**Six-seat hydraulic motion platform**

**Who and why**
- For small 5D cinemas that fit the ride into an existing room and move the riders in step with a film.
- Middle price: cost matters, but so does trust in the ride.
- 60 a year, built to order.

**Riders and motion**
- Six riders of 100 kg, in rides that follow one another all day. Greatest load on the deck: 2,000 kg.
- Lift of at least 180 mm, at 50 mm/s or more.
- From mid-height, one at a time: 75 mm each way forward and sideways, and 8° each way in roll, pitch and yaw.
- Riders behind sit at least 130 mm higher than those in front.

**Size**
- Parked, it passes a door 1.6 m wide and 2.0 m high, and is at most 2.1 m long.
- Front floor at most 700 mm above the ground.
- At most 750 kg without oil.

**Safety**
- Each lap-belt fixing holds 1,500 N, each backrest 760 N, each handhold 500 N, and the front guard a 300 N kick.
- A burst hose or power cut must not drop the deck. One attendant must be able to bring the riders down without electricity.

**Site**
- Indoors, up to 25 °C, on a flat floor. The hall supplies fence and boarding steps.
- A separate cabinet supplies 380 V three-phase through a 5-pole plug, and 24 V with an RS-422 link through a 12-pole plug. Motor: 3.75 kW.
- Valves and motor must have standard mounting faces, so that any dealer can replace them.

**The maker**
- A steel fabricator with a small machine shop and a hydraulics bench.
- No dedicated dies or casting patterns for steelwork. Moulds pay only for parts needed by the hundred.
- A small crew finishes little more than one machine a week.

# The design

**1. What the brief amounts to**

The deck with its seats is estimated at 300 kg, so the legs lift up to 2,300 kg, or 22.6 kN. Six independent motions need six actuators. Three upright cylinders would be cheaper, but give only lift, roll and pitch.

The hard limits pull against each other: 180 mm of lift, yet a front floor no higher than 700 mm.

**2. Two rows of three**

Six seats abreast at a 466 mm pitch would be 2.8 m wide, more than either the 1.6 m door or the 2.1 m length allows. Three rows of two would add a row pitch of 810 mm to a machine that is 1.85 m long with two rows, and pass 2.1 m. Two rows of three fit in 1,400 mm of width. The rear seats stand 152 mm higher, on a step.

**3. Legs that lie low**

A closed leg is 518 mm between joints. Stood upright, it would put the front floor at 855 mm. Laid in three pairs at 33.5° above level, it puts the floor at 623 mm.

- The lower pairs are centred on a radius of 530 mm, their joints 130 mm apart. The upper pairs are centred on 565 mm, their joints 140 mm apart, turned by 60°.
- The 140 mm stroke lifts the deck by √(658² − 432²) − 286 = 210 mm.
- The pistons meet their covers before the deck meets the power unit. The remaining gap is estimated at 30 mm and must be tried on the first machine.

**4. Bore, pump and motor**

An even 2,300 kg puts 22.6 / 6 / sin 33.5° = 6.8 kN on each parked leg. Uneven load raises this to an estimated 8.4 kN.

- A 50 mm bore at 5.5 MPa pushes with 10.8 kN. A 40 mm bore gives 6.9 kN, too little.
- 33 L/min moves all six legs at 47 mm/s. The deck rises slowest at the top: 47 × 658 / 496 = 62 mm/s. A 63 mm bore would bring that to 39 mm/s.
- 33 L/min at 5.5 MPa is 3.0 kW of oil power. The 3.75 kW motor therefore needs a pump set at least 81% efficient.

The pump cuts off at 7 MPa, or 13.7 kN per leg. That load sizes the chain:

| Piece | Working | Result |
|---|---|---|
| Rod, taken as 20 mm from joint to joint | π²EI / 658² | buckles at 38 kN |
| Joint bushes | 13.7 kN / 2 / (18 × 12) | 32 MPa; rated 60 |
| Barrel, 5 mm wall, at the 8 MPa relief setting | 8 × 50 / (2 × 5) | 40 MPa |
| Tie rods, four M10, at 8 MPa | 15.7 kN / 4 / 58 mm² | 68 MPa |

**5. Joints that stop the barrel spinning**

Ball joints at both ends would let a barrel spin and wind up its hoses. A universal joint holds it, and the rod turns in the barrel to take the twist. The stroke sensor's arm has an eye in which the rod turns. PTFE-lined bushes need no grease.

**6. Holding and getting down**

Closed-centre valves hold the legs. Leakage only lets the deck creep toward its closed cylinders.

- Each cylinder port has a burst valve that shuts at 20 L/min. A leg at its fastest, about 100 mm/s, passes 12 L/min, so normal motion doesn't trip it.
- For rescue, a needle valve lets all six cap ends out, each through its own check valve and 0.4 mm orifice.
- A leg that the load doesn't close is drawn in by hand pump: 3 MPa × 1,583 mm² = 4.7 kN. Six full strokes take 1,330 / 45 = 30 double strokes.
- A leg whose cap hose has burst stays up behind its shut valve. How the riders then get down must be settled before release.

**7. Base and oil**

The base rails are 50 × 40 × 3 tube laid flat. Two 60 × 60 × 4 girders under the inner rails carry the legs' load to the ends. Their stress at 2,000 kg is estimated at 135 MPa and still to be tested. The base ends, which carry that load 170 mm further out to the feet, and the welds' fatigue life have yet to be calculated.

The tank has to stay low under the deck, so a sump hangs through the base and brings the oil to 40 litres. The strainer hangs from a hatch and lifts out with the deck parked.

**8. Deck, guards and seats**

- The underframe is 60 × 40 × 3 tube, with 30 × 30 × 2 tube above it and 2 mm folded seat boxes.
- The 1.5 mm front panel is welded on all four edges of each bay, so a foot can't open a slot.
- Pipe hoops, 26.9 × 3.2, stand behind both rows. The front hoop is the rear row's handhold, propped by two stays between the seats.
- Each seat has a bent 22 mm tube frame, four back straps and moulded foam.

**9. Hoses and wiring**

Twelve hoses go to the barrels and none to the deck; only an earth bond crosses. The four long pairs pass clamps that hold them off the base plate. Mains has its own box, and the valve driver box holds only 24 V and 5 V.

**Making**

- *Frames:* S355 tube, sawn square, mitred or bevelled, then welded in jigs. This needs no dies.
- *Sheet and plate:* S235, laser-cut and folded; the driver box is DC01. The floors are embossed on a turret punch.
- *Joints:* C45, milled from bar. 720 crosses a year don't pay for forging dies. Pins are 42CrMo4, turned from hexagon bar.
- *Cylinders:* honed S355 barrels, C45 covers turned from square bar, and ground, chromed C45 rods.
- *Manifold:* one S235 block, milled and drilled, with six valve stations on one ground face.
- *Seats:* moulded foams with stretched covers. The ABS bezels are injection moulded; each hand serves front or back of the seat, so each of the two shapes is needed 720 times a year.
- *Bought:* an IEC 112M motor, SAE A pump, ISO 4401-03 valves, cooler, filter, hand pump, bushes, seals, hoses, belts, feet and the switch for the fence's gate.

**Assembly and service**

1. Weld and paint base, tank and deck.
2. Fit feet, tank lid, hatch and filter head.
3. Mount the pump set, filter can, valve block, cooler, hand pump and driver box.
4. Build the legs, pin them to the base and prop them.
5. Bolt the seats to the deck, hoist it on and fit the upper pins.
6. Connect hoses and leads with slack for full travel. Fill, bleed and calibrate, then try the rescue.

**Check against the brief**

- *2,000 kg:* missed at full pump flow. The worst corner of the strokes needs an estimated 11.9 kN against 10.8. The pump reaches 13.7 kN, but with falling flow. The controller therefore bars every pose in which a leg would need more than 10.8 kN under 2,000 kg, which costs some combined motion; the buyer has yet to be asked about that. That the single motions asked for stay below this at 2,000 kg has still to be worked out. The controller also slows the legs wherever one would need more than about 7 kN: at full flow each valve, which passes 4 L/min at 1 MPa, takes up to (5.5 / 4)² = 1.9 MPa of the pump's 5.5.
- *Lift:* met, 210 mm.
- *Speed:* to be tested under load; full pump flow gives at least 62 mm/s. Parked legs that are slowed for 8.4 kN, or 4.3 MPa, still get 4 × √(5.5 − 4.3) = 4.4 L/min each, which lifts the deck at 68 mm/s.
- *Other motions:* the strokes allow 80 mm and 9° each way from mid-height, with at least 9 mm of stroke left. Met with six riders; at 2,000 kg still open, as said above.
- *Sight:* met, 152 mm.
- *Door, length and floor:* met, 1.40 m wide, 1.80 m high, 1.85 m long, floor at 623 mm.
- *Mass:* to be weighed. The first estimate was 580 kg; adding up the pieces gives about 670 kg.
- *Belt fixings:* to be tested. The M10 bolt sees 1,500 / 58 = 26 MPa; the welds decide.
- *Backrest:* to be tested. A back won't load all four straps alike, so each is 8 mm thick and can take the whole load alone: 760 × 349 / 4 / 320 = 207 MPa, against a 235 MPa yield. Straps of 4 mm would save 8 kg, but one alone would see 760 × 353 / 4 / 80 = 838 MPa and bend.
- *Handholds:* to be tested. Three riders pulling 500 N each put an estimated 240 MPa in the front hoop and up to 278 MPa in the grab rail.
- *Front guard:* to be tested; the thin sheet will give visibly.
- *Burst hose, power cut and rescue:* to be tested on the first machine. Getting down after a cap hose has burst is still open, as said above.
- *Supply:* plugs met; the pump set's efficiency is to be tested. The driver board is only a blank in the model, so its RS-422 circuit must still be designed.
- *Standard faces:* met by ISO 4401-03 under the valves and IEC 112M feet under the motor. The motor's hollow shaft and SAE A flange aren't IEC ones, so dealers must be asked whether they can replace it.
- *Heat:* to be tested. 2.4 kW / 75 W/K is a 32 K rise, so oil reaches 57 °C in a 25 °C hall if rides never pause. No ride starts above 55 °C, so rides can't go on without pauses in so warm a hall. Either the pauses for changing riders must be shown to be enough, or the cooler must shed over 2,400 / 30 − 30 = 50 W/K, not 45.
- *Cost:* not costed, nor are the crew's hours added up for 60 machines a year. Both are needed before the first order.
- *Open hazard:* the underside is open, so the ride depends on its fence. The buyer hasn't yet confirmed that each hall's fence will keep people out of reach. A switch for the fence's gate is therefore packed loose with each machine; the model leaves it out. It goes to the cabinet's safety relay, in line with the stop button, so that an open gate cuts the motor and the valves' 24 V; its reset stands outside the fence. The hall and the cabinet must be wired for it, and no ride may run before it has been tried.

design.py (build123d, millimetres) builds the pieces and their assembly, and ends with product, the parts list, where each made piece names the folder of its shop programs. Its other words: bodies: what moves as one, the first standing still; joins: how the copies of a body hold; joints: a tree, each at 0 in the pose drawn; stops: copies that meet at the end of a range; loops: pins that close a linkage; cables: drawn only; order: each copy with the way it comes from, and how far; show: about six seconds of the product at work; carries: the load of its use; yearly: how many are made in a year; spec: the ratings, loads, sizes and flows of such a product; drives: what moves each axis; tools: tool points with their payload. Part 1 of 5:

FILE: design.py
"""Six-seat hydraulic motion platform: a stepped deck on six cylinders. The riders face -y; their left is +x."""
import functools
import math
from bisect import bisect
from itertools import accumulate

from build123d import *


UP = (Align.CENTER, Align.CENTER, Align.MIN)
DOWN = (Align.CENTER, Align.CENTER, Align.MAX)
SIDES = (1, -1)
CORNERS = ((1, 1), (-1, 1), (-1, -1), (1, -1))

# Sections: width, height, wall, corner radius
RAIL = (50, 40, 3, 4)
BEAM = (100, 40, 4, 5)
MAIN_BEAM = (100, 40, 5, 6)
GIRDER = (60, 60, 4, 5)
JOIST = (60, 40, 3, 4)
SQUARE = (30, 30, 2, 3)
ANGLE = (40, 4)  # leg, thickness

# Pipe threads (ISO 228): major diameter, pitch, tapping drill
G18, G14, G38, G12, G34, G1 = (9.73, 0.907, 8.8), (13.16, 1.337, 11.8), (16.66, 1.337, 15.25), (20.96, 1.814, 19), (26.44, 1.814, 24.5), (33.25, 2.309, 30.75)

# Weld nuts (DIN 929): across flats, height, hole in the sheet, length of the pilot
WELD_NUTS = {5: (10, 4, 7, 0.7), 8: (14, 6.5, 10.5, 0.9)}

# Base
WIDTH, BASE_L = 1400, 1715
BASE_Z = 100
BASE_TOP = BASE_Z + RAIL[1]
BASE_MID = BASE_Z + RAIL[1] / 2
BAY_X, BAY_Y = WIDTH / 2 - RAIL[0], BASE_L / 2 - RAIL[0]
MAIN_Y, TIE_Y, OUTRIGGER_YS = -305, -100, (305, 520)
INNER_X = 475
GIRDER_L, GIRDER_NOSE = BASE_L - 12, 60
INNER_EDGE, PLATE_X = INNER_X + RAIL[0] / 2, INNER_X - 5
TRAY_END, INNER_START = MAIN_Y - BEAM[0] / 2, MAIN_Y + BEAM[0] / 2
PLATE_T, TRAY_T = 3, 3
PLATE_TOP = BASE_TOP + PLATE_T
TRAY_TOP = BASE_Z + TRAY_T
TANK_BEARER_XS = (-45, -600)
TRAY_FROM = TANK_BEARER_XS[0] + RAIL[0] / 2
FOOT_AT = (645, 800)
POST_D, POST_H, POST_RIM_D, POST_RIM_H = 88, 40, 100, 8
PAD_D, PAD_H, PAD_STUD, PAD_STUD_L = 115, 60, 20, 30

# Legs: three pairs below and three above, the two patterns turned 60 degrees apart.
# The upper pattern is so wide, and the stroke so short, that the pistons reach their covers before the deck reaches the power unit
CENTRE_Y = 225
LOWER_R, LOWER_HALF, LOWER_ANGLES = 530, 65, (30, 150, 270)
UPPER_R, UPPER_HALF, UPPER_ANGLES = 565, 70, (330, 90, 210)
ANCHOR_T, ANCHOR_L, ANCHOR_IN, ANCHOR_OUT = 20, 200, 32, 56
DECK_Z = 550
STROKE = 140

# Universal joints
CROSS, CROSS_W = 45, 55
BUSH_ID, BUSH_OD, BUSH_L, BUSH_FLANGE_D, BUSH_FLANGE_T = 18, 20, 12, 26, 1
BUSH_ROOT_R, BUSH_LEAD = 0.8, 1  # the radius under the flange, and the chamfer of its seat
BUSH_PRESS, GUIDE_PRESS, GUIDE_CLOSE = 0.05, 0.07, 0.06  # interference, and how far it closes the guide's bore
CLEVIS_GAP, YOKE_GAP = (size + 2 * BUSH_FLANGE_T + 0.3 for size in (CROSS, CROSS_W))
FORK_R = 8.5
CLEVIS_FOOT, CLEVIS_TOP, CLEVIS_R, CLEVIS_TAIL_R, CLEVIS_TAIL, CLEVIS_THROAT = 42, 38, 20, 14, 54, 40
YOKE_W, YOKE_T, YOKE_THROAT, YOKE_BACK, YOKE_SHOULDER_R, HUB_D = 80, 45, 50, 62, 12, 44
CAP_YOKE_L, ROD_YOKE_L = 74, 120
PIN_D, PIN_AF, PIN_HEAD, PIN_THREAD, PIN_PILOT, STUB_PILOT = 17.95, 22, 7, 12, 4, 2.5
KING_SHANK, KING_THREAD_L = CLEVIS_FOOT + CLEVIS_TOP + PIN_PILOT + 0.2, 15.5
STUB_SHANK, STUB_THREAD_L = (YOKE_W - CROSS_W) / 2 + STUB_PILOT + 0.2, 14.5
KEY_D, KEY_L, KEY_AT = 5, 14, (0, -15)  # a spring pin keeps the cap yoke from turning

# Cylinders; places are measured along the closed leg from its lower joint
BORE, BARREL_D, ROD_D = 50, 60, 22  # bore and rod are an ISO 6020-2 pairing
COVER, COVER_R, CAP_T, HEAD_T, HUB_SEAT = 75, 2, 34, 40, 2
SPIGOT_D, SPIGOT_L, SPIGOT_GROOVE = 49.92, 8, (46, 2.4, 5.8)  # groove: root, from, to
PISTON_D, PISTON_L, PISTON_BORE, PISTON_WELL_D, PISTON_WELL = 49.4, 42, 16, 36, 26
PISTON_SEAL, WEAR_BAND = (42, 30, 36.3), (47, 8, 23)  # grooves: root, from, to
PISTON_RING_SEAT = (19.2, 36, 38.65)  # root, from, to
NOSE_D, NOSE_L = 42, 14
OIL_GAP_D, OIL_GAP_TO, GUIDE_OD, GUIDE_L, THROAT_D = 31, 20, 30, 18, 22.5
ROD_SEAL, WIPER = (28, 38, 44.3), (28, 47.5, 51.5)  # grooves: root, from, to
WIPER_MOUTH = 24.5  # with its groove, the housing of ISO 6195 type C
TIE_AT, TIE_D, TIE_IN, TIE_OUT = 27, 10, 15, 14
CAP_PORT, HEAD_PORT, PORT_DEPTH, PORT_THREAD_L, OIL_D, OIL_AT = 19, 14, 16, 13, 7, 15
BLEED_D, BLEED_THREAD = 3, (8, 11)  # the way behind each bleed screw, and its M6 hole: thread, drill
PORT_SPOT_D, BLEED_SPOT_D, SPOT_DEPTH, PORT_LEAD = 24, 13, 0.5, 0.3  # spot faces and entry chamfers, as ISO 1179-1 has them
PORT_RING, BLEED_RING = (22, 1.5), (10, 1)  # sealing rings: diameter, thickness
CAP_AT = CAP_YOKE_L - HUB_SEAT
BARREL_AT, BARREL_L = CAP_AT + CAP_T, STROKE + PISTON_L + 2 * SPIGOT_L
PISTON_AT, HEAD_AT = BARREL_AT + SPIGOT_L, BARREL_AT + BARREL_L
ROD_THREAD, ROD_PITCH, ROD_ENGAGED, ROD_FLATS, THIN_NUT = 16, 1.5, 20, 18, 8
PISTON_THREAD, PISTON_STUD, ROD_NECK_D, SEAL_RAMP = 14, 19.5, 20, 4  # thread and neck pass clear through the seals, which then climb a ramp of 14 degrees
SENSOR, SENSOR_L, SENSOR_FROM, SENSOR_ROD_D, SENSOR_ROD_FROM = 22, 260, 78, 5, 130
SENSOR_X = (COVER + SENSOR) / 2
CLAMP_AT, CLAMP_SCREW_Y, CLAMP_FOOT = 17, 16, 4
ARM_T, ARM_BORE = 6, 18

# Deck
DECK_FRONT, DECK_REAR = -850, 850
SKIN_T, SKIN_R = 2, 3
DECK_X = WIDTH / 2 - SKIN_T
FRAME_REAR, FRAME_CORNER = 812, 140
JOIST_YS, STRINGER_XS = (-85, 15), (250, 70)
SILL_Z = DECK_Z + JOIST[1]
SILL_X = DECK_X - SQUARE[0] / 2
FLOOR_Z, FLOOR_T, FLOOR_L = SILL_Z + SQUARE[1], 3, 418
FLOOR_TOP = FLOOR_Z + FLOOR_T
TREAD, TREAD_PITCH = (26, 3, 1.2), 52  # the lugs are embossed, further apart than on rolled plate
STEP_TOP = 747
ROWS = ((-445, 828), (365, 980))  # front edge of each seat box: y, z
BOX_END, BOX_SLOPE = -20, 5
BEARER_YS = (70, 330)
POST_X = SILL_X - SQUARE[0]
PANEL_T, PANEL_TOP = 1.5, 1245
PANEL_Y = DECK_FRONT + PANEL_T + SQUARE[0] / 2
GRAB_D, GRAB_WALL, GRAB_X, GRAB_L, GRAB_LEAN, GRAB_R, GRAB_FOOT = 28, 2, 678, 140, 35, 60, 20
HOOP_D, HOOP_WALL, HOOP_X, HOOP_R = 26.9, 3.2, 682, 60  # 3/4 inch pipe
HOOP, REAR_HOOP, REAR_HOOP_Y = (62, 640, 18), (336, 640, 15, 42), 808  # upright foot, leaning length, lean, how far the top draws in
GUSSET = (40, 12, 50, 4)  # foot, top, height, thickness
STAY_HORN, STAY_NOTCH = 6, 27  # a stay's notched end stops so far under the bar's centre; the notcher's diameter

# Seats: x across, y back along the top of the box, z square to it
SEAT_XS = (-466, 0, 466)
PAN_T, PAN_FRONT, PAN_REAR, SEAT_BOLT_X = 3, 5, 398, 136
BELT_AT, BELT_ANCHOR = (368, 40), (25, 30, 52)
BACK_AT, BACK_LEAN = (402, 57), 9
BACK_TUBE, BACK_WALL, BACK_BEND, BACK_NOTCH, RUNNER_FROM = 22, 3, 45, 40, 45
BACK_PATH = ((-15, 185), (525, 185), (762, 92))  # up the back, across
STRAP, STRAP_ATS = (30, 8), (110, 240, 370, 500)  # one strap alone can take the whole load on a backrest
PAN_X = BACK_PATH[0][1] + BACK_TUBE / 2 + BELT_ANCHOR[0]
BOLSTER_X, HIDE_T = 193, 1
# Upholstered bodies, over their covers: along, from, to, height, fullness
BACK_FOAM = [(0, -208, 208, 36, 4), (100, -226, 226, 38, 4), (250, -231, 231, 38, 4), (450, -229, 229, 36, 4), (540, -218, 218, 32, 5), (600, -198, 198, 30, 5), (660, -170, 170, 30, 5), (720, -143, 143, 34, 4), (824, -120, 120, 36, 4)]
BACK_PAD = [(32, -152, 152, 44, 6), (120, -158, 158, 46, 6), (300, -160, 160, 42, 6), (480, -157, 157, 34, 6), (570, -156, 156, 25, 6), (625, -162, 162, 24, 6), (675, -160, 160, 27, 5), (735, -137, 137, 48, 3.5), (824, -119, 119, 52, 3)]
WING = [(8, 157, 209, 64, 2.4), (70, 157, 221, 86, 2.4), (150, 159, 229, 98, 2.4), (250, 160, 231, 90, 2.4), (350, 160, 231, 70, 2.4), (450, 158, 229, 68, 2.4), (520, 157, 221, 64, 2.4), (575, 158, 206, 48, 2.4), (645, 165, 184, 26, 2.4)]
WING_SKEW = 0.17  # the crest lies toward the outside
CUSHION = [(-28, -153, 153, 78, 6), (70, -154, 154, 82, 6), (200, -154, 154, 78, 6), (320, -154, 154, 80, 6), (392, -152, 152, 80, 6)]
BOLSTER = [(-26, -39, 39, 128, 2.8), (175, -39, 39, 132, 2.8), (260, -38, 38, 118, 2.8), (345, -30, 30, 88, 2.8)]
WINDOW = ((584, 29), (584, 100), (664, 71), (682, 29))  # clear opening: up the back, across
WINDOW_R, BEZEL_T, BEZEL_RIM, BEZEL_DEPTH, BEZEL_FLANGE, FOAM_DRAFT = 10, 2.5, 13, 23, 3, 2

# Tank
TANK_T, TANK_R, TANK_WALL_H = 3, 4, 99
RIM_T, RIM_W, GASKET_T, GASKET_SQUEEZE, LID_SCREW_IN = 5, 24, 2, 0.3, 13
RIM_Z = BASE_TOP + TANK_T + TANK_WALL_H
TANK_TOP = RIM_Z + RIM_T + GASKET_T - GASKET_SQUEEZE + TANK_T
TANK = ((-697, 165), (-697, -372), (-655, -372), (-655, -815), (-20, -815), (-20, -400), (-210, -400), (-565, 165))
FILLER_AT, SUCTION_AT, RETURN_ATS = (-600, -445), (-342, -661), ((-131, -577), (-131, -460))
LEVEL_AT = (-605, 212)
SUMP_PORT, RESCUE_PORT = (123, 18), (120, 32)  # along the sheet, up: in each end of the sump, and in the inner wall
HATCH_AT, HATCH, HATCH_R, HATCH_LAP, HATCH_PLAY, HATCH_LEDGE = (SUCTION_AT[0], -595), (150, 260), 20, 25, 0.5, 10  # let into the lid, over the strainer
BOSS_H, BOSS, BIG_BOSS = 12, (35, 28, 6), (50, 42, 18)  # diameter, neck, the neck's length
SUMP_AT, SUMP = (-257, -590), (356, 380, 82)  # with it the tank holds 40 litres to the gauge's middle
SUMP_Z = BASE_TOP - SUMP[2]
BAFFLE_X, BAFFLE_L, BAFFLE_H = -200, 300, 166
NIPPLE_L, KNEE, PIPE_IN, STRAINER_D, STRAINER_L = 110, (38, 52), 14, 70, 103
FILTER_REACH, FILTER_HEAD, FILTER_PAD, FILTER_BOLTS, FILTER_CAN, BRACKET_T = 181, (96, 76, 40), 50, 38, (96, 145), 4

# Power unit
MOTOR_X, MOTOR_Y, MOTOR_H, MOTOR_FEET, MOTOR_FEET_AT = 328, -662, 112, (190, 140), 125  # IEC 112M
MOTOR_BAR, MOTOR_BAR_LAP = (40, 25, 530), 40
MOTOR_BAR_Y = MOTOR_BAR[2] / 2 - BAY_Y - MOTOR_BAR_LAP
MOTOR_Z = TRAY_TOP + MOTOR_H
PUMP_PILOT, PUMP_BOLTS, PUMP_HALF, PUMP_PORT_Y = 82.55, 106.4, 52, -72  # SAE A two-bolt flange
COOLER_X, COOLER_Y, COOLER, COOLER_FEET, COOLER_PORTS, FAN_T = 588, -548, (40, 250, 180), 140, 105, 38
COOLER_IN_AT, COOLER_OUT_AT, COOLER_BOSS = (-COOLER_PORTS, 40), (68, 160), (32, 4)  # the return's two ports, on its inner face: along, up
PAD_BAR = (30, 10, 120)
MANIFOLD, MANIFOLD_AT, PORT_FACE = (119, 380, 76), (524, -160), -74  # it is placed by its valves
MANIFOLD_MID = PORT_FACE + MANIFOLD[0] / 2
MANIFOLD_TOP = BASE_TOP + PAD_BAR[1] + MANIFOLD[2]
VALVE_PITCH = 60
STATIONS = [(k - 2.5) * VALVE_PITCH for k in range(6)]
VALVE_BOLTS = ((-21.5, -15.5), (19, -16.25), (19, 16.25), (-21.5, 15.5))  # ISO 4401 size 03
PORT_A, PORT_B, PORT_P, PORT_T, PORT_D, VALVE_PIN = (-8.8, 0), (8.7, 0), (0, -10.4), (0, 10.4), 7, (11.5, -16.25)  # ISO 4401 size 03, seen from above
A_DEPTH, B_DEPTH, P_GALLERY, T_GALLERY, FEED_SLANT = 18, 58, (-10, 39), (27, 58), 20  # galleries: across, depth
MANIFOLD_BOLTS, MANIFOLD_BOLT_SINK = ((-65, 8.5), (-120, 60)), 9
RELIEF_AT, RELIEF_OUTLET, UNF34 = (-60, 18), 14.7, (19.05, 1.588, 17.5)  # along, depth; how far in its side port lies; its 3/4-16 thread
CAVITY_MOUTH, CAVITY_THREAD, CAVITY_STEP, CAVITY_LEAD, CAVITY_NOSE, CAVITY_DRILL = (20.6, 2.5), 12.7, 19, (14, 1.8), (12.7, 30), (12.4, 31)  # the two-way cartridge cavity SAE 08
VALVE_GRIP, COIL_X, PLUG_Z = 42, 62, 48

# Rescue lowering, by hand and without any electrics
FEED_GALLERY, LOWERING_GALLERY = (-47, 42), (-31, 34)  # across, depth: the first feeds all six A ways, the second drains all six B ways, each through a check valve
RESCUE_STEP, RESCUE_GALLERY_D = 112, 8  # so far from each end, both narrow to this
FEED_PORT, LOWERING_PORT, RESCUE_WAY_D = (172, 42), (120, 29), 6  # on the inner face: along, depth
CHECK_WELL, CHECK_THREAD, CHECK_FLOOR, CHECK_LINK_D, INSERT_L, INSERT_THREAD = 20, 28.5, 30, 5, 8, 5
HAND_PUMP_AT, HAND_PUMP, HAND_PUMP_PAD, HAND_PUMP_BOLTS = (-150, BAY_Y + RAIL[0] / 2), (90, 50, 52), (50, 10, 100), (36, 13)
HAND_PUMP_PORTS, LEVER_SOCKET_Z = (14, 30), 125  # across, up
LEVER_D, LEVER_WALL, LEVER_L, LEVER_Z, HOOK, HOOK_PITCH = 20, 2, 550, 116, (34, 26, 4), 300  # hook: reach, height, thickness
RESCUE_D, RESCUE_AF, RESCUE_BORE = 12, 17, 5

# Valve driver box, for 24 V only, and the mains' own box
BOX_AT, BOX, BOX_T, BOX_R, BOX_FLANGE, BOX_EAVE = (-130, 40), (230, 150, 60), 1.5, 1.5, 18, 10
BOARD, BOARD_HOLES, BOARD_Z = (200, 110, 1.6), (95, 50), 8
ENTRY_PITCH, ENTRY_Z, ENTRY_SLOT = 11, 38, (136, 16)
CONTROL_X, CONTROL_GLAND_D, CONTROL_AT, CONTROL_LUGS = -88, 16, (-262, 775), 27
POWER_AT, POWER_BOX, POWER_WALL, POWER_Z, TERMINALS = (70, -700), (110, 140, 90), 3, 62, (64, 28, 60)
POWER_LID_T, POWER_LID_SCREWS, TERMINAL_SCREWS, TERMINAL_Z, TERMINAL_FOOT = 8, (92, 122), 80, 12, 4
SOCKET_X, SOCKET_D, SOCKET_AF, GLAND_X, GLAND_HOLES = -16, 25, 30, 18, (-3.2, 6.4)
HOSE_D, LEAD_D, LOOM_D, CONTROL_D = 14, 4.5, 24, 10
COIL_VOLTS, COIL_AMPS = 24, 0.9
COIL_XS, STROKE_XS = (sorted(s * (13 + pitch * k) for s in SIDES for k in range(count)) for pitch, count in ((14, 6), (16, 3)))  # the board's two rows of headers
HEADER_Y, INLET_AT, LINK_X, OIL_X = 47, (-86, 32), -76, 57

# Clamps and clips on the base plate: x, y, and the heading of what runs through
HOSE_CLAMPS = {5: (202, -122, 133), 4: (103, 138, 125), 3: (170, 226, 104), 2: (249, 125, 87)}  # by leg
LOOM_CLIPS = ((235, -225, 142), (34, -145, 159))
LEAD_CLIPS = ((165, 388, 225), (160, 597, 237), (-194, 322, 278), (-324, 238, 350), (-319, 121, 64), (76, 33, 97), (0, 680, 270))  # the six sensors, and the earth bond
OIL_CLIPS = ((-60, -215, 10), (45, 20, 90))
RESCUE_CLIPS = {"feed": ((304, 342, 103), (-13, 588, 151)), "lowering": ((338, 334, 92), (73, 609, 153)), "tank": ((-339, 320, 68), (-199, 616, 78))}
CONTROL_CLIPS = ((-261, 643, 277), (-250, 321, 292))


# ---------------------------------------------------------------- geometry of the legs

def pair(radius, angle, z):
    """The frame of one pair of joints: x points away from the middle."""
    return Pos(0, CENTRE_Y, z) * Rot(0, 0, angle) * Pos(radius, 0, 0)


LOWER_Z, UPPER_Z = BASE_TOP + ANCHOR_T + CLEVIS_FOOT, DECK_Z - ANCHOR_T - CLEVIS_FOOT
LOWER = [(pair(LOWER_R, a, LOWER_Z) * Pos(0, s * LOWER_HALF)).position for a in LOWER_ANGLES for s in (-1, 1)]
UPPER = [(pair(UPPER_R, a + s * 60, UPPER_Z) * Pos(0, -s * UPPER_HALF)).position for a in LOWER_ANGLES for s in (-1, 1)]
LEG_L = (UPPER[0] - LOWER[0]).length
ACROSS = [(b - a).cross(Vector(0, 0, 1)).normalized() for a, b in zip(LOWER, UPPER)]
LEGS = [Plane(a, x, b - a).location for a, b, x in zip(LOWER, UPPER, ACROSS)]  # z along the leg, x level, y its underside
JOINTS = [Plane(p, x, (0, 0, way)).location for points, way in ((LOWER, 1), (UPPER, -1)) for p, x in zip(points, ACROSS)]  # y toward the leg
ROD_AT = PISTON_AT + PISTON_WELL - PISTON_STUD
JAM_AT = LEG_L - ROD_YOKE_L - THIN_NUT
ARM_AT = JAM_AT - ARM_T - 0.1
ROD_L = LEG_L - ROD_YOKE_L + ROD_ENGAGED - ROD_AT


def anchor_holes(frame, joint):
    """King pin and tail screw of a clevis, as (x, y) on its anchor."""
    spots = [(frame.inverse() * joint * Pos(0, y)).position for y in (0, -CLEVIS_TAIL)]
    return [[(p.X, s * p.Y) for s in SIDES] for p in spots]


LOWER_HOLES = anchor_holes(pair(LOWER_R, LOWER_ANGLES[0], 0), JOINTS[0])
UPPER_HOLES = anchor_holes(pair(UPPER_R, UPPER_ANGLES[0], 0), JOINTS[6])


# ---------------------------------------------------------------- ways of building

def tube(section, length, mitre=0, bevel=0):
    """Rectangular tube along x. A mitre shortens its +y side at both ends; a bevel slants its +x end."""
    w, h, wall, r = section
    with BuildPart() as part:
        with BuildSketch(Plane.YZ):
            RectangleRounded(w, h, r)
            RectangleRounded(w - 2 * wall, h - 2 * wall, r - wall, mode=Mode.SUBTRACT)
        extrude(amount=length / 2 + w, both=True)
        for s in SIDES:
            normal = (s, math.tan(math.radians(mitre)), -math.tan(math.radians(bevel)) * (s > 0))
            split(bisect_by=Plane((s * length / 2, 0, 0), z_dir=normal), keep=Keep.BOTTOM)
    return part.part


def turned(profile):
    """A piece revolved about z from its (radius, z) outline."""
    with BuildPart() as part:
        with BuildSketch(Plane.XZ):
            Polygon(*profile, align=None)
        revolve(axis=Axis.Z)
    return part.part


def ring(bore, outside, length):
    return turned([(bore / 2, 0), (outside / 2, 0), (outside / 2, length), (bore / 2, length)])


def bent(points, d, wall, radius):
    """Round tube through the corner points, with one bend radius."""
    with BuildPart() as part:
        with BuildLine() as path:
            FilletPolyline(*points, radius=radius)
        with BuildSketch(Plane(points[0], z_dir=Vector(points[1]) - Vector(points[0]))):
            Circle(d / 2)
            Circle(d / 2 - wall, mode=Mode.SUBTRACT)
        sweep(path=path.wire())
    return part.part


def inset(points, t):
    """The open line that runs t to the left of the points."""
    points = [Vector(p) for p in points]
    lefts = [Vector(0, 0, 1).cross(b - a).normalized() for a, b in zip(points, points[1:])]
    return [tuple(p + (m + n) * t / (1 + m.dot(n)))[:2] for p, m, n in zip(points, lefts[:1] + lefts, lefts + lefts[-1:])]


def folded(points, t, r):
    """Section of folded sheet: one face follows the points, the metal lies to their left, r is the inside radius."""
    other = inset(points, t)
    with BuildSketch(mode=Mode.PRIVATE) as sketch:
        with BuildLine():
            Polyline(*points, *other[::-1], close=True)
        make_face()
        for k in range(1, len(points) - 1):
            a, b, c = (Vector(p) for p in points[k - 1:k + 2])
            left = (b - a).cross(c - b).Z > 0
            for corner, radius in ((points[k], r + t * left), (other[k], r + t * (not left))):
                fillet(sketch.vertices().sort_by_distance((*corner, 0))[0], radius)
    return sketch.sketch


def drilled(d, depth, angle=118):
    """The room that a drill leaves, from z = 0 down."""
    return turned([(0, 0), (d / 2, 0), (d / 2, -depth), (0, -depth - d / 2 * math.tan(math.radians(90 - angle / 2)))])


def tapped(d, drill, length, depth):
    """The room of a blind tapped hole, from z = 0 down."""
    return turned([(0, 0), (d / 2, 0), (d / 2, -length), (drill / 2, -length), (drill / 2, -depth), (0, -depth - drill / 2 / math.tan(math.radians(59)))])


def hexagon(af, height):
    """A hexagon on z = 0 with its corners chamfered on top."""
    with BuildPart() as part:
        with BuildSketch():
            RegularPolygon(af / 2, 6, major_radius=False)
        extrude(amount=height)
        add(turned([(0, 0), (0.6 * af, 0), (0.6 * af, height - 0.06 * af), (af / 2 - 0.1, height), (0, height)]), mode=Mode.INTERSECT)
    return part.part


def facing(origin, normal):
    return Plane(origin, z_dir=normal).location


def section(x, y0, y1, height, n, skew):
    """Half a superellipse across x on a flat back, with draft; n is 2 for an ellipse, 6 for nearly square."""
    y, half = (y0 + y1) / 2, (y1 - y0) / 2
    shift = skew * height
    lean = math.tan(math.radians(FOAM_DRAFT)) * height + shift
    turns = [k * math.pi / 400 for k in range(401)]
    rise = [abs(math.sin(t)) ** (2 / n) if 0 < k < 400 else 0 for k, t in enumerate(turns)]
    fine = [Vector(x, y + shift * r + (half - lean * r) * math.copysign(abs(math.cos(t)) ** (2 / n), math.cos(t)), height * r - 1) for t, r in zip(turns, rise)]
    run = [0, *accumulate((b - a).length for a, b in zip(fine, fine[1:]))]
    spots = [(bisect(run, s := run[-1] * k / 16) - 1, s) for k in range(1, 16)]
    points = [fine[0], *(fine[i] + (fine[i + 1] - fine[i]) * ((s - run[i]) / (run[i + 1] - run[i])) for i, s in spots), fine[-1]]
    ways = [Vector(0, way * shift - lean, way * height).normalized() * (run[-1] / 16) for way in SIDES]
    return Wire([Edge.make_spline(points, ways, parameters=list(range(17)), scale=False), Edge.make_line(fine[-1], fine[0])])


def rounded(row, depth, narrow):
    """Rows that close an end over depth; narrow is the share of the width that goes with the height."""
    x, y0, y1, height, n = row
    y = (y0 + y1) / 2
    return [(x + depth * (1 - math.sqrt(1 - f * f)), *(y + (edge - y) * (1 - narrow * (1 - f)) for edge in (y0, y1)), height * f, n) for f in (0.15, 0.3, 0.45, 0.6, 0.72, 0.83, 0.92, 0.97, 1)]


def even(rows, count=40):
    """Rows at even steps, on curves that pass through the given ones and never overshoot them."""
    steps = [math.hypot(b[0] - a[0], max(abs(v - u) for u, v in zip(a[1:4], b[1:4]))) for a, b in zip(rows, rows[1:])]
    rates = [[(v - u) / h for u, v in zip(a, b)] for a, b, h in zip(rows, rows[1:], steps)]
    slopes = [rates[0], *([2 * p * q / (p + q) if p * q > 0 else 0 for p, q in zip(a, b)] for a, b in zip(rates, rates[1:])), rates[-1]]
    out = []
    for i in range(count):
        s, k = i * sum(steps) / (count - 1), 0
        while k < len(steps) - 1 and s > steps[k]:
            s, k = s - steps[k], k + 1
        t, h = s / steps[k], steps[k]
        out.append([(1 + 2 * t) * (1 - t) ** 2 * a + t * (1 - t) ** 2 * h * p + t * t * (3 - 2 * t) * b + t * t * (t - 1) * h * q for a, b, p, q in zip(rows[k], rows[k + 1], slopes[k], slopes[k + 1])])
    return out


def pillow(rows, start, end, skew=0, under=0):
    """A smooth body along x with a flat back on z = 0; start and end are (depth, narrow) of its rounded ends. under: how far inside the rows it stays."""
    rows = [(x + under * ((k == 0) - (k == len(rows) - 1)), y0 + under, y1 - under, height - under, n) for k, (x, y0, y1, height, n) in enumerate(rows)]
    rows = rounded(rows[0], start[0] - under, start[1]) + rows[1:-1] + rounded(rows[-1], under - end[0], end[1])[::-1]
    with BuildPart() as part:
        add(Solid.make_loft([section(*row, skew) for row in even(rows)]))
        split(bisect_by=Plane.XY, keep=Keep.TOP)
    return part.part


def lying(x, y, z, angle=0):
    return Pos(x, y, z) * Rot(0, 0, angle)


# ---------------------------------------------------------------- base

def make_base_side():
    return tube(RAIL, BASE_L - RAIL[0], mitre=45)


def make_base_end():
    return tube(RAIL, WIDTH - RAIL[0], mitre=45)


def make_main_beam():
    return tube(MAIN_BEAM, 2 * BAY_X)


def make_inner_rail():
    return tube(RAIL, BAY_Y - INNER_START)


def make_girder():  # under each inner rail, it takes the legs' load to the ends of the base
    return tube(GIRDER, GIRDER_L - GIRDER[0] * math.tan(math.radians(GIRDER_NOSE)), mitre=GIRDER_NOSE)


def make_rear_beam():
    return tube(BEAM, 2 * INNER_X - RAIL[0])


def make_outrigger():
    return tube(BEAM, BAY_X - INNER_EDGE)


def make_short_tie():
    return tube(RAIL, BAY_X - INNER_EDGE)


def make_tank_bearer():
    return tube(RAIL, BAY_Y + TRAY_END)


LOWER_ANCHORS = [pair(LOWER_R, a, BASE_TOP) for a in LOWER_ANGLES]
UPPER_ANCHORS = [pair(UPPER_R, a, DECK_Z) * Rot(180, 0, 0) for a in UPPER_ANGLES]
BOX_SCREWS = [(sx * (BOX[0] / 2 + BOX_T + BOX_FLANGE / 2 + 2), sy * 50) for sx, sy in CORNERS]
EARTH_AT, DECK_EARTH, EARTH_THREAD, LOCK_WASHER_T = (0, 730), (-20, 0), (12, 16), 0.6
TRAY_SCREWS = [(s * (BOARD[0] / 2 + 8), -15) for s in (-1, 1)]
CONTROL_SCREWS = [(s * CONTROL_LUGS, 0) for s in SIDES]
POWER_SCREWS = [(-38, 48), (38, -48)]  # the second is the supply's earth stud
CLIP_T, CLIP_FOOT, CLIP_TAB = 1.5, 2, 9


def clips(spots, d):
    """Each clip's screw, and the middle of its loop with z along the lead."""
    return [(at * Pos(0, -d / 2 - CLIP_TAB), at * Pos(0, 0, d / 2 + CLIP_T) * Rot(0, 90, 0)) for at in (lying(x, y, PLATE_TOP, angle) for x, y, angle in spots)]


CLIPS = {"Loom": clips(LOOM_CLIPS, LOOM_D), "Lead": clips(LEAD_CLIPS + OIL_CLIPS, LEAD_D), "Control": clips(CONTROL_CLIPS, CONTROL_D), "Rescue": clips(sum(RESCUE_CLIPS.values(), ()), RESCUE_D)}
CLIP_HOLES = [*((screw.position.X, screw.position.Y) for kind in CLIPS.values() for screw, _ in kind), *((CONTROL_AT[0] + x, CONTROL_AT[1] + y) for x, y in CONTROL_SCREWS)]
PLATE_HOLES = [*((BOX_AT[0] + x, BOX_AT[1] + y) for x, y in BOX_SCREWS + TRAY_SCREWS), EARTH_AT]
TRAY_HOLES = [(POWER_AT[0] + x, POWER_AT[1] + y) for x, y in POWER_SCREWS]
MOTOR_BOLTS = [(sx * MOTOR_FEET[0] / 2, MOTOR_FEET_AT + sy * MOTOR_FEET[1] / 2) for sx, sy in CORNERS]
TANK_CLEAR = inset(TANK[6:], -8)
MANIFOLD_PADS = [(MANIFOLD_AT[0] + MANIFOLD_MID, MANIFOLD_AT[1] + y) for y in MANIFOLD_BOLTS[1]]


def make_base_plate():
    """Lies on the frame, clear of the tank, the anchors and the pads of manifold and hand pump."""
    (x0, y0), (x1, y1) = TANK_CLEAR
    slope = (x1 - x0) / (y1 - y0)
    with BuildPart() as part:
        with BuildSketch():
            Polygon((x0 + slope * (TRAY_END + 6 - y0), TRAY_END + 6), (PLATE_X, TRAY_END + 6), (PLATE_X, BASE_L / 2 - 6), (-PLATE_X, BASE_L / 2 - 6), (-PLATE_X, y0 - (PLATE_X + x0) / slope), align=None)
            for anchor in LOWER_ANCHORS:
                with Locations(Pos(0, 0, -BASE_TOP) * anchor * Pos(40, 0)):
                    RectangleRounded(2 * ANCHOR_IN + 100, ANCHOR_L + 20, 5, mode=Mode.SUBTRACT)
            for spots, (wide, _, long) in ((MANIFOLD_PADS, PAD_BAR), ([HAND_PUMP_AT], HAND_PUMP_PAD)):
                with Locations(*spots):
                    RectangleRounded(long + 16, wide + 16, 5, mode=Mode.SUBTRACT)
        extrude(amount=PLATE_T)
        with Locations(*PLATE_HOLES):
            Hole(WELD_NUTS[5][2] / 2)
        with Locations(*CLIP_HOLES):
            Hole(2.75)
    return part.part


def make_tray():
    """Floors the power unit's bay; it lies on the motor bars and a girder."""
    with BuildPart() as part:
        with BuildSketch():
            with Locations((TRAY_FROM, -BAY_Y)):
                Rectangle(BAY_X - TRAY_FROM, BAY_Y + TRAY_END, align=(Align.MIN, Align.MIN))
        extrude(amount=TRAY_T)
        with Locations(*[(COOLER_X, COOLER_Y + s * COOLER_FEET) for s in SIDES]):
            Hole(4.5)
        with Locations(*[(MOTOR_X + x, MOTOR_Y + y) for x, y in MOTOR_BOLTS]):
            Hole(6)
        with Locations(*TRAY_HOLES):
            Hole(WELD_NUTS[5][2] / 2)
    return part.part


def anchor(holes, earth=()):
    """Carries two clevises: a pilot and an M12 thread for each king pin, an M12 thread for each tail screw."""
    with BuildPart() as part:
        with BuildSketch():
            with Locations(((ANCHOR_OUT - ANCHOR_IN) / 2, 0)):
                RectangleRounded(ANCHOR_IN + ANCHOR_OUT, ANCHOR_L, 10)
        extrude(amount=ANCHOR_T)
        with Locations(*[(x, y, ANCHOR_T) for x, y in holes[0]]):
            CounterBoreHole(PIN_THREAD / 2, BUSH_ID / 2, PIN_PILOT)
        with Locations(*holes[1]):
            Hole(PIN_THREAD / 2)
        for x, y in earth:
            with Locations((x, y, ANCHOR_T)):
                add(tapped(5, 4.2, *EARTH_THREAD), mode=Mode.SUBTRACT)
    return part.part


def make_lower_anchor():
    return anchor(LOWER_HOLES)


def make_upper_anchor():
    return anchor(UPPER_HOLES, [DECK_EARTH])


FOOT_POST = [(PAD_STUD / 2, 0), (POST_RIM_D / 2 - 1, 0), (POST_RIM_D / 2, 1), (POST_RIM_D / 2, POST_RIM_H), (POST_D / 2, POST_RIM_H + 3), (POST_D / 2, POST_H - 1), (POST_D / 2 - 1, POST_H), (PAD_STUD / 2, POST_H)]


def make_foot_post():
    return turned(FOOT_POST)


def make_foot():
    """Bought rubber machine foot with an M20 stud."""
    with BuildPart() as part:
        Cylinder(PAD_D / 2, PAD_H, align=UP)
        fillet(part.edges().filter_by(GeomType.CIRCLE), 4)
        Cylinder(PAD_STUD / 2, PAD_H + PAD_STUD_L, align=UP)
    return part.part


MOTOR_BAR_HOLES = [(MOTOR_Y + MOTOR_FEET_AT + s * MOTOR_FEET[1] / 2 - MOTOR_BAR_Y, 0) for s in SIDES]
PAD_HOLES = [(x - MANIFOLD_MID, 0) for x in MANIFOLD_BOLTS[0]]
HAND_PUMP_HOLES = [(sx * HAND_PUMP_BOLTS[0], sy * HAND_PUMP_BOLTS[1]) for sx, sy in CORNERS]


def tapped_bar(size, holes, d):
    with BuildPart() as part:
        Box(size[2], size[0], size[1], align=UP)
        with Locations(*holes):
            Hole(d / 2)
    return part.part


def make_motor_bar():  # spans from the base's end to the main beam, so that the pump set's first mode lies at twice its 24 Hz or more
    return tapped_bar(MOTOR_BAR, MOTOR_BAR_HOLES, 10)


def make_manifold_pad():
    return tapped_bar(PAD_BAR, PAD_HOLES, 8)


def make_hand_pump_pad():
    return tapped_bar(HAND_PUMP_PAD, HAND_PUMP_HOLES, 8)


def make_lever_hook():
    """Welded to the back of the base along x = 0; the lever lies in its notch, with its centre on y = 0"""
    reach, height, t = HOOK
    with BuildPart() as part:
        with BuildSketch() as outline:
            with Locations((reach / 2, height / 2 - LEVER_D / 2 - 6)):
                Rectangle(reach, height)
            fillet(outline.vertices().group_by(Axis.X)[-1], 3)
            with Locations((reach / 2, LEVER_D / 2 + 0.5)):
                SlotCenterToCenter(LEVER_D, LEVER_D + 1, rotation=90, mode=Mode.SUBTRACT)
        extrude(amount=t)
    return part.part


def p_clip(d):
    """Bought rubber-lined clip, DIN 3016; its screw stands at the origin, its loop lies along x."""
    with BuildPart() as part:
        with BuildSketch():
            with Locations((0, (d / 2 + CLIP_TAB - 6) / 2)):
                RectangleRounded(12, d / 2 + CLIP_TAB + 6, 2)
            Circle(2.65, mode=Mode.SUBTRACT)
        extrude(amount=CLIP_FOOT)
        with Locations(Pos(0, d / 2 + CLIP_TAB, d / 2 + CLIP_T) * Rot(0, 90, 0)):
            Cylinder(d / 2 + CLIP_T - 0.1, 11)
            Cylinder(d / 2, 14, mode=Mode.SUBTRACT)
    return part.part


def make_loom_clip():
    return p_clip(LOOM_D)


def make_lead_clip():
    return p_clip(LEAD_D)


def make_control_clip():
    return p_clip(CONTROL_D)


def make_rescue_clip():
    return p_clip(RESCUE_D)


HOSE_CLAMP, HOSE_PITCH, CLAMP_PLATE_T, CLAMP_BOSS = (30, 53, 28), 29, 5, (14, 6)  # DIN 3015-3, group 2


def make_clamp_plate():
    with BuildPart() as part:
        Box(HOSE_CLAMP[0], HOSE_CLAMP[1] + 2, CLAMP_PLATE_T, align=UP)
        Cylinder(CLAMP_BOSS[0] / 2, CLAMP_PLATE_T + CLAMP_BOSS[1], align=UP)
        Hole(4)
    return part.part


def make_hose_clamp():  # its two halves and its cover are drawn as one
    with BuildPart() as part:
        Box(*HOSE_CLAMP, align=UP)
        chamfer(part.edges().filter_by(Axis.X).group_by(Axis.Z)[-1], 2)
        Cylinder(CLAMP_BOSS[0] / 2 + 0.1, CLAMP_BOSS[1] + 0.5, align=UP, mode=Mode.SUBTRACT)
        Hole(4.5)
        with Locations(*[Pos(0, s * HOSE_PITCH / 2, HOSE_CLAMP[2] / 2) * Rot(0, 90, 0) for s in SIDES]):
            Hole(HOSE_D / 2)
    return part.part


# ---------------------------------------------------------------- tank

OUTER_WALL = [*TANK[:4], TANK[4]]
INNER_WALL = [(TANK[4][0], TANK[4][1] + TANK_T), *TANK[5:], (TANK[0][0] + TANK_T, TANK[0][1])]
LEVEL_FACE = Plane((TANK[2][0], LEVEL_AT[0], LEVEL_AT[1] - BASE_TOP - TANK_T), (0, -1, 0), (-1, 0, 0))
SLANT_WALL = (Vector(TANK[6]) - Vector(TANK[7])).normalized()
RESCUE_FACE = Plane(Vector(*TANK[7], RESCUE_PORT[1]) + SLANT_WALL * RESCUE_PORT[0], SLANT_WALL, Vector(0, 0, 1).cross(SLANT_WALL))
HATCH_SCREWS = [(s * (HATCH[0] / 2 - LID_SCREW_IN), k * (HATCH[1] / 2 - LID_SCREW_IN)) for s in SIDES for k in (-1, 0, 1)]
SUMP_SECTION = [(-SUMP[0] / 2, SUMP[2]), (-SUMP[0] / 2, 0), (SUMP[0] / 2, 0), (SUMP[0] / 2, SUMP[2])]


def inside_tank(t):
    return inset([TANK[-1], *TANK, TANK[0]], t)[1:-1]


LID_CORNERS = inside_tank(LID_SCREW_IN)
LID_SCREWS = LID_CORNERS + [((a[0] + b[0]) / 2, (a[1] + b[1]) / 2) for a, b in zip(LID_CORNERS, LID_CORNERS[1:]) if math.dist(a, b) > 300]  # and in the middle of each long side


def tank_plate(t, screw_d=0, frame=False):
    """A flat piece of the tank's outline, with the lid's screw holes; a frame is open inside the rim."""
    with BuildPart() as part:
        with BuildSketch() as outline:
            Polygon(*TANK, align=None)
            fillet([v for v in outline.vertices() if (v.X, v.Y) not in (TANK[0], TANK[2], TANK[4], TANK[6])], TANK_R + TANK_T)
        extrude(amount=t)
        if frame:
            with BuildSketch() as opening:
                Polygon(*inside_tank(RIM_W), align=None)
                fillet(opening.vertices(), 10)
            extrude(amount=t, mode=Mode.SUBTRACT)
        if screw_d:
            with Locations(*LID_SCREWS):
                Hole(screw_d / 2)
    return part.part


def make_tank_bottom():
    with BuildPart() as part:
        add(tank_plate(TANK_T))
        with BuildSketch():
            with Locations(SUMP_AT):
                RectangleRounded(SUMP[0] - 2 * TANK_T, SUMP[1] - 2 * TANK_T, TANK_R)
        extrude(amount=TANK_T, mode=Mode.SUBTRACT)
    return part.part


def make_tank_rim():
    return tank_plate(RIM_T, 5, True)


def make_lid_gasket():
    return tank_plate(GASKET_T, 5.5, True)


def make_tank_lid():
    """Screwed on before the legs are fitted; from then on the tank is served through the hatch."""
    with BuildPart() as part:
        add(tank_plate(TANK_T, 5.5))
        with Locations(HATCH_AT):
            add(hatch_plate(TANK_T, HATCH_PLAY), mode=Mode.SUBTRACT)
        with Locations(FILLER_AT):
            Hole(BIG_BOSS[1] / 2 + 0.2)
        with Locations(*RETURN_ATS):
            Hole(BOSS[1] / 2 + 0.2)
    return part.part


def hatch_plate(t, grow=0, screw_d=0, frame=False):
    """A flat piece of the hatch's outline, with its screw holes; a frame is open for the strainer and a hand."""
    with BuildPart() as part:
        with BuildSketch():
            RectangleRounded(*[side + 2 * grow for side in HATCH], HATCH_R + grow)
            if frame:
                RectangleRounded(*[side - 2 * HATCH_LAP for side in HATCH], 10, mode=Mode.SUBTRACT)
        extrude(amount=t)
        if screw_d:
            with Locations(*HATCH_SCREWS):
                Hole(screw_d / 2)
    return part.part


def make_hatch_ring():  # welded under the lid
    return hatch_plate(RIM_T, HATCH_LEDGE, 5, True)


def make_hatch_gasket():
    return hatch_plate(GASKET_T, 0, 5.5, True)


def make_hatch():
    """The strainer hangs from it, and lifts straight out with it while the deck is parked"""
    with BuildPart() as part:
        add(hatch_plate(TANK_T, 0, 5.5))
        with Locations((0, SUCTION_AT[1] - HATCH_AT[1])):
            Hole(BIG_BOSS[1] / 2 + 0.2)
    return part.part


def make_tank_outer_wall():
    with BuildPart() as part:
        extrude(folded(OUTER_WALL, TANK_T, TANK_R), amount=TANK_WALL_H, dir=(0, 0, 1))
        with Locations(LEVEL_FACE):
            Hole(BOSS[1] / 2 + 0.2, TANK_T + 1)
    return part.part


def make_tank_inner_wall():
    with BuildPart() as part:
        extrude(folded(INNER_WALL, TANK_T, TANK_R), amount=TANK_WALL_H, dir=(0, 0, 1))
        with Locations(RESCUE_FACE):
            Hole(BOSS[1] / 2 + 0.2, TANK_T + 1)
    return part.part


def make_sump():  # hangs through the base's front bay, and keeps the strainer 60 under the oil
    with BuildPart() as part:
        extrude(Plane.XZ * folded(SUMP_SECTION, TANK_T, TANK_R), amount=SUMP[1] / 2, both=True)
    return part.part


def make_sump_end():  # the front one carries the drain cock, the rear one the oil's temperature sensor
    with BuildPart() as part:
        with BuildSketch() as outline:
            Rectangle(SUMP[0] - 2 * TANK_T, SUMP[2] - TANK_T, align=(Align.CENTER, Align.MIN))
            fillet(outline.vertices().group_by(Axis.Y)[0], TANK_R)
        extrude(amount=TANK_T)
        with Locations(SUMP_PORT):
            Hole(BOSS[1] / 2 + 0.2)
    return part.part


def make_baffle():  # sends returning oil round the front of the sump before it reaches the strainer
    with BuildPart() as part:
        with BuildSketch():
            Rectangle(BAFFLE_L, BAFFLE_H, align=(Align.MIN, Align.MIN))
            with Locations((0, SUMP[2] - TANK_T / 2)):
                Circle(6, mode=Mode.SUBTRACT)
        extrude(amount=TANK_T)
    return part.part


def boss_profile(boss, thread):
    """A weld boss: its neck sits in the sheet's hole, below z = 0."""
    d, neck, long = boss
    return [(thread[0] / 2, -long), (neck / 2 - 0.5, -long), (neck / 2, 0.5 - long), (neck / 2, 0), (d / 2, 0), (d / 2, BOSS_H - 1), (d / 2 - 1, BOSS_H), (thread[0] / 2, BOSS_H)]


def make_large_boss():
    return turned(boss_profile(BIG_BOSS, G1))


def make_small_boss():
    return turned(boss_profile(BOSS, G12))


def make_suction_nipple():  # bought, EN 10241
    return ring(27, G1[0], NIPPLE_L)


def make_suction_knee():
    """Bought malleable elbow, EN 10242 A4: its socket opens upward, its spigot points to +y"""
    socket, spigot = KNEE
    with BuildPart() as part:
        Sphere(18, rotation=(0, 90, 0))
        Cylinder(17, socket, align=UP)
        with Locations((0, 0, socket - PIPE_IN - 6)):
            Cylinder(21, PIPE_IN + 6, align=UP)
        Cylinder(G1[0] / 2, spigot, rotation=(-90, 0, 0), align=UP)
        with Locations((0, 0, socket)):
            Cylinder(G1[0] / 2, PIPE_IN + 3, align=DOWN, mode=Mode.SUBTRACT)
        with Locations((0, 0, -10)):
            Cylinder(13.5, socket + 10, align=UP, mode=Mode.SUBTRACT)
        Cylinder(13, spigot, rotation=(-90, 0, 0), align=UP, mode=Mode.SUBTRACT)
    return part.part


def make_suction_strainer():
    """Bought, G1, with 450 cm2 of pleated mesh, which is drawn as a wall"""
    with BuildPart() as part:
        add(hexagon(41, PIPE_IN + 4))
        with Locations((0, 0, PIPE_IN + 3)):
            Cylinder(STRAINER_D / 2, STRAINER_L, align=UP)
        with Locations((0, 0, PIPE_IN + 11)):
            with PolarLocations(STRAINER_D / 2, 18):
                Box(14, 4, STRAINER_L - 16, align=UP, mode=Mode.SUBTRACT)
        Cylinder(G1[0] / 2, STRAINER_L + PIPE_IN - 2, align=UP, mode=Mode.SUBTRACT)
    return part.part


FILTER_PORTS = [facing((s * FILTER_HEAD[0] / 2, 0, 0), (s, 0, 0)) for s in SIDES]
FILTER_SCREWS = [facing((s * FILTER_BOLTS / 2, FILTER_PAD, 0), (0, 1, 0)) for s in SIDES]


def make_return_filter():
    """Bought spin-on filter head with bypass and indicator; the oil runs through it toward -x"""
    with BuildPart() as part:
        Box(*FILTER_HEAD)
        fillet(part.edges().filter_by(Axis.Z), 16)
        Box(FILTER_BOLTS + 22, FILTER_PAD, 26, align=(Align.CENTER, Align.MIN, Align.CENTER))
        Cylinder(G34[0] / 2, FILTER_HEAD[2] / 2 + 14, align=DOWN)
        Cylinder(9, FILTER_HEAD[2] / 2 + 14, align=UP)
        with Locations(*FILTER_PORTS):
            Cylinder(G34[0] / 2, 16, align=DOWN, mode=Mode.SUBTRACT)
        with Locations(*FILTER_SCREWS):
            Cylinder(4, 16, align=DOWN, mode=Mode.SUBTRACT)
    return part.part


def make_filter_can():
    with BuildPart() as part:
        Cylinder(FILTER_CAN[0] / 2, FILTER_CAN[1], align=DOWN)
        fillet(part.edges().sort_by(Axis.Z)[0], 12)
        Cylinder(G34[0] / 2, 18, align=DOWN, mode=Mode.SUBTRACT)
    return part.part


BRACKET_WALL = TANK[5][0] - RETURN_ATS[1][0] - FILTER_REACH


def make_filter_bracket():  # stands out from the tank's wall, under the rim
    with BuildPart() as part:
        with BuildSketch() as outline:
            Polygon((BRACKET_WALL, -120), (BRACKET_WALL + 20, -120), (34, -16), (34, 16), (-34, 16), (BRACKET_WALL, -52), align=None)
            fillet(outline.vertices().sort_by(Axis.X)[2:], 8)
            with GridLocations(FILTER_BOLTS, 0, 2, 1):
                Circle(4.5, mode=Mode.SUBTRACT)
        extrude(amount=BRACKET_T)
    return part.part


def make_breather():
    """Bought filler-breather, G1, with its basket."""
    with BuildPart() as part:
        add(turned([(0, -70), (13, -70), (14, -15), (G1[0] / 2, -15), (G1[0] / 2, 0), (38, 0), (40, 2), (40, 6), (36, 8), (36, 14), (38, 16), (38, 40), (35, 47), (28, 50), (0, 52)]))
        with PolarLocations(40, 12):
            with Locations((0, 0, 18)):
                Cylinder(4, 22, align=UP, mode=Mode.SUBTRACT)
    return part.part


def make_level_gauge():
    """Bought oil level gauge, G1/2, with a hood over its glass and a thermometer behind it."""
    with BuildPart() as part:
        with BuildSketch():
            RectangleRounded(62, 60, 14)
        extrude(amount=14)
        with Locations((0, 20, 14)):
            Cylinder(10, 50, rotation=(0, 90, 0))
        with Locations((0, -4, 14)):
            Cylinder(16, 4, mode=Mode.SUBTRACT)
        Cylinder(G12[0] / 2, 13, align=DOWN)
    return part.part


def make_plug():
    """Bought G1/2 hexagon socket plug with its sealing ring."""
    with BuildPart() as part:
        Cylinder(13, 5, align=UP)
        Cylinder(G12[0] / 2, 12, align=DOWN)
        with BuildSketch(Plane.XY.offset(5)):
            RegularPolygon(5, 6, major_radius=False)
        extrude(amount=-8, mode=Mode.SUBTRACT)
    return part.part


COCK_L, COCK_STEM = 40, Pos(17, 0, 18) * Rot(0, 90, 0)

def make_drain_cock():
    """Bought G1/2 ball cock, drawn shut; its mouth takes a hose tail, and is plugged in use"""
    with BuildPart() as part:
        Cylinder(G12[0] / 2, 12, align=DOWN)
        add(hexagon(27, COCK_L))
        with Locations(COCK_STEM):
            Cylinder(7, 6, align=DOWN)
            Box(6, 6, 4, align=UP)
        with Locations((0, 0, 11)):
            Cylinder(6.5, 23, align=DOWN, mode=Mode.SUBTRACT)
        with Locations((0, 0, COCK_L)):
            Cylinder(G12[0] / 2, 14, align=DOWN, mode=Mode.SUBTRACT)
    return part.part


def make_cock_handle():
    with BuildPart() as part:
        with BuildSketch():
            Circle(8)
            SlotOverall(36, 7, rotation=90)
        extrude(amount=14)
        Box(6, 6, 4, align=UP, mode=Mode.SUBTRACT)
    return part.part


OIL_SENSOR_EXIT = Pos(0, 16, 21) * Rot(-90, 0, 0)


def make_oil_sensor():
    """Bought G1/2 temperature probe; its lead leaves along +y"""
    with BuildPart() as part:
        add(turned([(0, -45), (3, -45), (3, -12), (G12[0] / 2, -12), (G12[0] / 2, 0), (9, 0), (9, 28), (8, 29), (0, 29)]))
        add(hexagon(27, 10))
        with Locations(OIL_SENSOR_EXIT):
            Cylinder(5, 12, align=DOWN)
    return part.part


# ---------------------------------------------------------------- hose ends (bought)

def hose_end(af, bore):
    """Swivel nut and crimped ferrule along z."""
    with BuildPart() as part:
        add(hexagon(af, 0.7 * af))
        Cylinder(max(0.32 * af, bore / 2 + 2), 0.9 * af, align=UP)
        with Locations((0, 0, 0.85 * af)):
            Cylinder(0.46 * af, 1.15 * af, align=UP)
        Hole(bore / 2)
    return part.part


def elbow(thread, af, bore, dip=0, end=None, rise=0):
    """A stud elbow: the thread points to -z, the hose leaves along +x; dip is a tube that hangs below the thread, end what stands in place of a hose end, rise lengthens its stud."""
    with BuildPart() as part:
        Cylinder(thread[0] / 2, 12, align=DOWN)
        if dip:
            Cylinder(thread[2] / 2 - 0.5, dip, align=DOWN)
        add(hexagon(max(af, STUD_AF[thread]), 8))
        Cylinder(0.4 * af, af + rise, align=UP)
        with Locations((0, 0, af + rise)):
            Sphere(0.43 * af, rotation=(0, 45, 0))
        with Locations(Pos(0, 0, af + rise) * Rot(0, 90, 0)):
            Cylinder(0.38 * af, 0.8 * af, align=UP)
            with Locations((0, 0, 0.8 * af)):
                add(end or hose_end(af, bore))
            Cylinder(bore / 2, af, align=UP, mode=Mode.SUBTRACT)
        with Locations((0, 0, af + rise + bore / 2 + 0.5)):
            Cylinder(bore / 2 + 0.2, 300, align=DOWN, mode=Mode.SUBTRACT)
    return part.part


def straight(thread, af, bore, body=8):
    """A stud coupling: the thread points to -z, the hose leaves along +z."""
    with BuildPart() as part:
        Cylinder(thread[0] / 2, 12, align=DOWN)
        add(hexagon(max(af, STUD_AF[thread]), body))
        Cylinder(0.35 * af, body + 3, align=UP)
        with Locations((0, 0, body + 3)):
            add(hose_end(af, bore))
        Hole(bore / 2)
    return part.part


SMALL_AF, MEDIUM_AF, LARGE_AF, STUD_AF = 22, 27, 36, {G14: 19, G38: 22, G12: 27, G34: 32, G1: 41}
DIP, CHECK_L, LONG_STUD, RESCUE_STUD, PRESSURE_RISE, BANJO_Z, BANJO_NECK = 150, 30, 40, 70, 30, 10.5, 39
SUCTION_BORE, RETURN_BORE = 24, 14  # 1.2 m/s into the pump, 4.4 m/s back at most
SUCTION_OUT, SUCTION_RISE, SUCTION_END = 50, 98, 135
BANJO_THREAD = 11
BANJO_TIP = Pos(BANJO_NECK + 2 * SMALL_AF, 0, BANJO_Z) * Rot(0, 90, 0)


def elbow_tip(af):
    return Pos(2.8 * af, 0, af) * Rot(0, 90, 0)


def straight_tip(af, body=8):
    return Pos(0, 0, body + 3 + 2 * af)


def make_port_elbow():
    return elbow(G38, SMALL_AF, 8)


def make_burst_valve():
    """A banjo whose bolt holds a seat valve: it shuts when oil rushes out of the cylinder, so that a burst hose leaves the leg standing. A ring seals each of its faces. Its inside is"""
    with BuildPart() as part:
        Cylinder(G38[0] / 2, BANJO_THREAD, align=DOWN)
        Cylinder(PORT_RING[0] / 2, 2 * BANJO_Z, align=UP)
        with Locations((0, 0, BANJO_Z)):
            Cylinder(13, 2 * (BANJO_Z - PORT_RING[1]))
        with Locations((0, 0, 2 * BANJO_Z)):
            add(hexagon(SMALL_AF, 6))
        with Locations(Pos(0, 0, BANJO_Z) * Rot(0, 90, 0)):
            Cylinder(7, BANJO_NECK, align=UP)
            with Locations((0, 0, BANJO_NECK)):
                add(hose_end(SMALL_AF, 8))
            Cylinder(4, BANJO_NECK, align=UP, mode=Mode.SUBTRACT)
        with Locations((0, 0, BANJO_Z + 5)):
            Cylinder(4.2, 40, align=DOWN, mode=Mode.SUBTRACT)
    return part.part


def make_port_coupling():  # long, so that its nut stands beyond the coils, where a spanner reaches it
    return straight(G38, SMALL_AF, 8, LONG_STUD)


def make_drain_coupling():
    return straight(G38, SMALL_AF, 8)


def make_pressure_elbow():
    return elbow(G12, MEDIUM_AF, 11, rise=PRESSURE_RISE)


def make_return_coupling():
    return straight(G12, MEDIUM_AF, RETURN_BORE)


def make_cooler_elbow():
    return elbow(G12, MEDIUM_AF, RETURN_BORE)


def make_rescue_coupling():  # its nut stands beyond those of the leg hoses
    return straight(G14, RESCUE_AF, RESCUE_BORE, RESCUE_STUD)


def make_pump_coupling():
    return straight(G14, RESCUE_AF, RESCUE_BORE)


def make_tank_coupling():
    return straight(G12, RESCUE_AF, RESCUE_BORE)


def make_filter_coupling():
    return straight(G34, MEDIUM_AF, RETURN_BORE)


def make_check_valve():
    return straight(G12, MEDIUM_AF, 11, CHECK_L)


STANDPIPE_L = FILTER_REACH - FILTER_HEAD[0] / 2 - 0.8 * MEDIUM_AF


def make_return_elbow():  # its standpipe screws into the filter, its dip tube ends in the sump
    with BuildPart() as standpipe:
        add(hexagon(MEDIUM_AF, 19))
        Cylinder(9, STANDPIPE_L, align=UP)
        with Locations((0, 0, STANDPIPE_L - 10)):
            add(hexagon(STUD_AF[G34], 10))
            Cylinder(G34[0] / 2, 22, align=UP)
        Hole(RETURN_BORE / 2)
    return elbow(G12, MEDIUM_AF, RETURN_BORE, DIP, standpipe.part)


def make_drain_elbow():  # the case drain runs free down its dip tube
    return elbow(G12, SMALL_AF, 10, DIP)


def make_suction_elbow():
    return elbow(G1, LARGE_AF, SUCTION_BORE)


def make_suction_bend():
    """Swept G1 hose end that rises beside the pump: the thread points to -z, the rise is along +x."""
    with BuildPart() as part:
        add(bent([(0, 0, 0), (0, 0, SUCTION_OUT), (SUCTION_RISE, 0, SUCTION_OUT), (SUCTION_RISE, 0, SUCTION_END - 40)], SUCTION_BORE + 4, 2, 34))
        with Locations((0, 0, -12)):
            add(ring(SUCTION_BORE, G1[0], 12))
        add(hexagon(STUD_AF[G1], 10) - Cylinder(SUCTION_BORE / 2, 30))
        with Locations((SUCTION_RISE, 0, SUCTION_END - 40)):
            add(ring(SUCTION_BORE, LARGE_AF, 40))
    return part.part


# ---------------------------------------------------------------- power unit

MOTOR_BOX_AT = (-150, 125, 10)
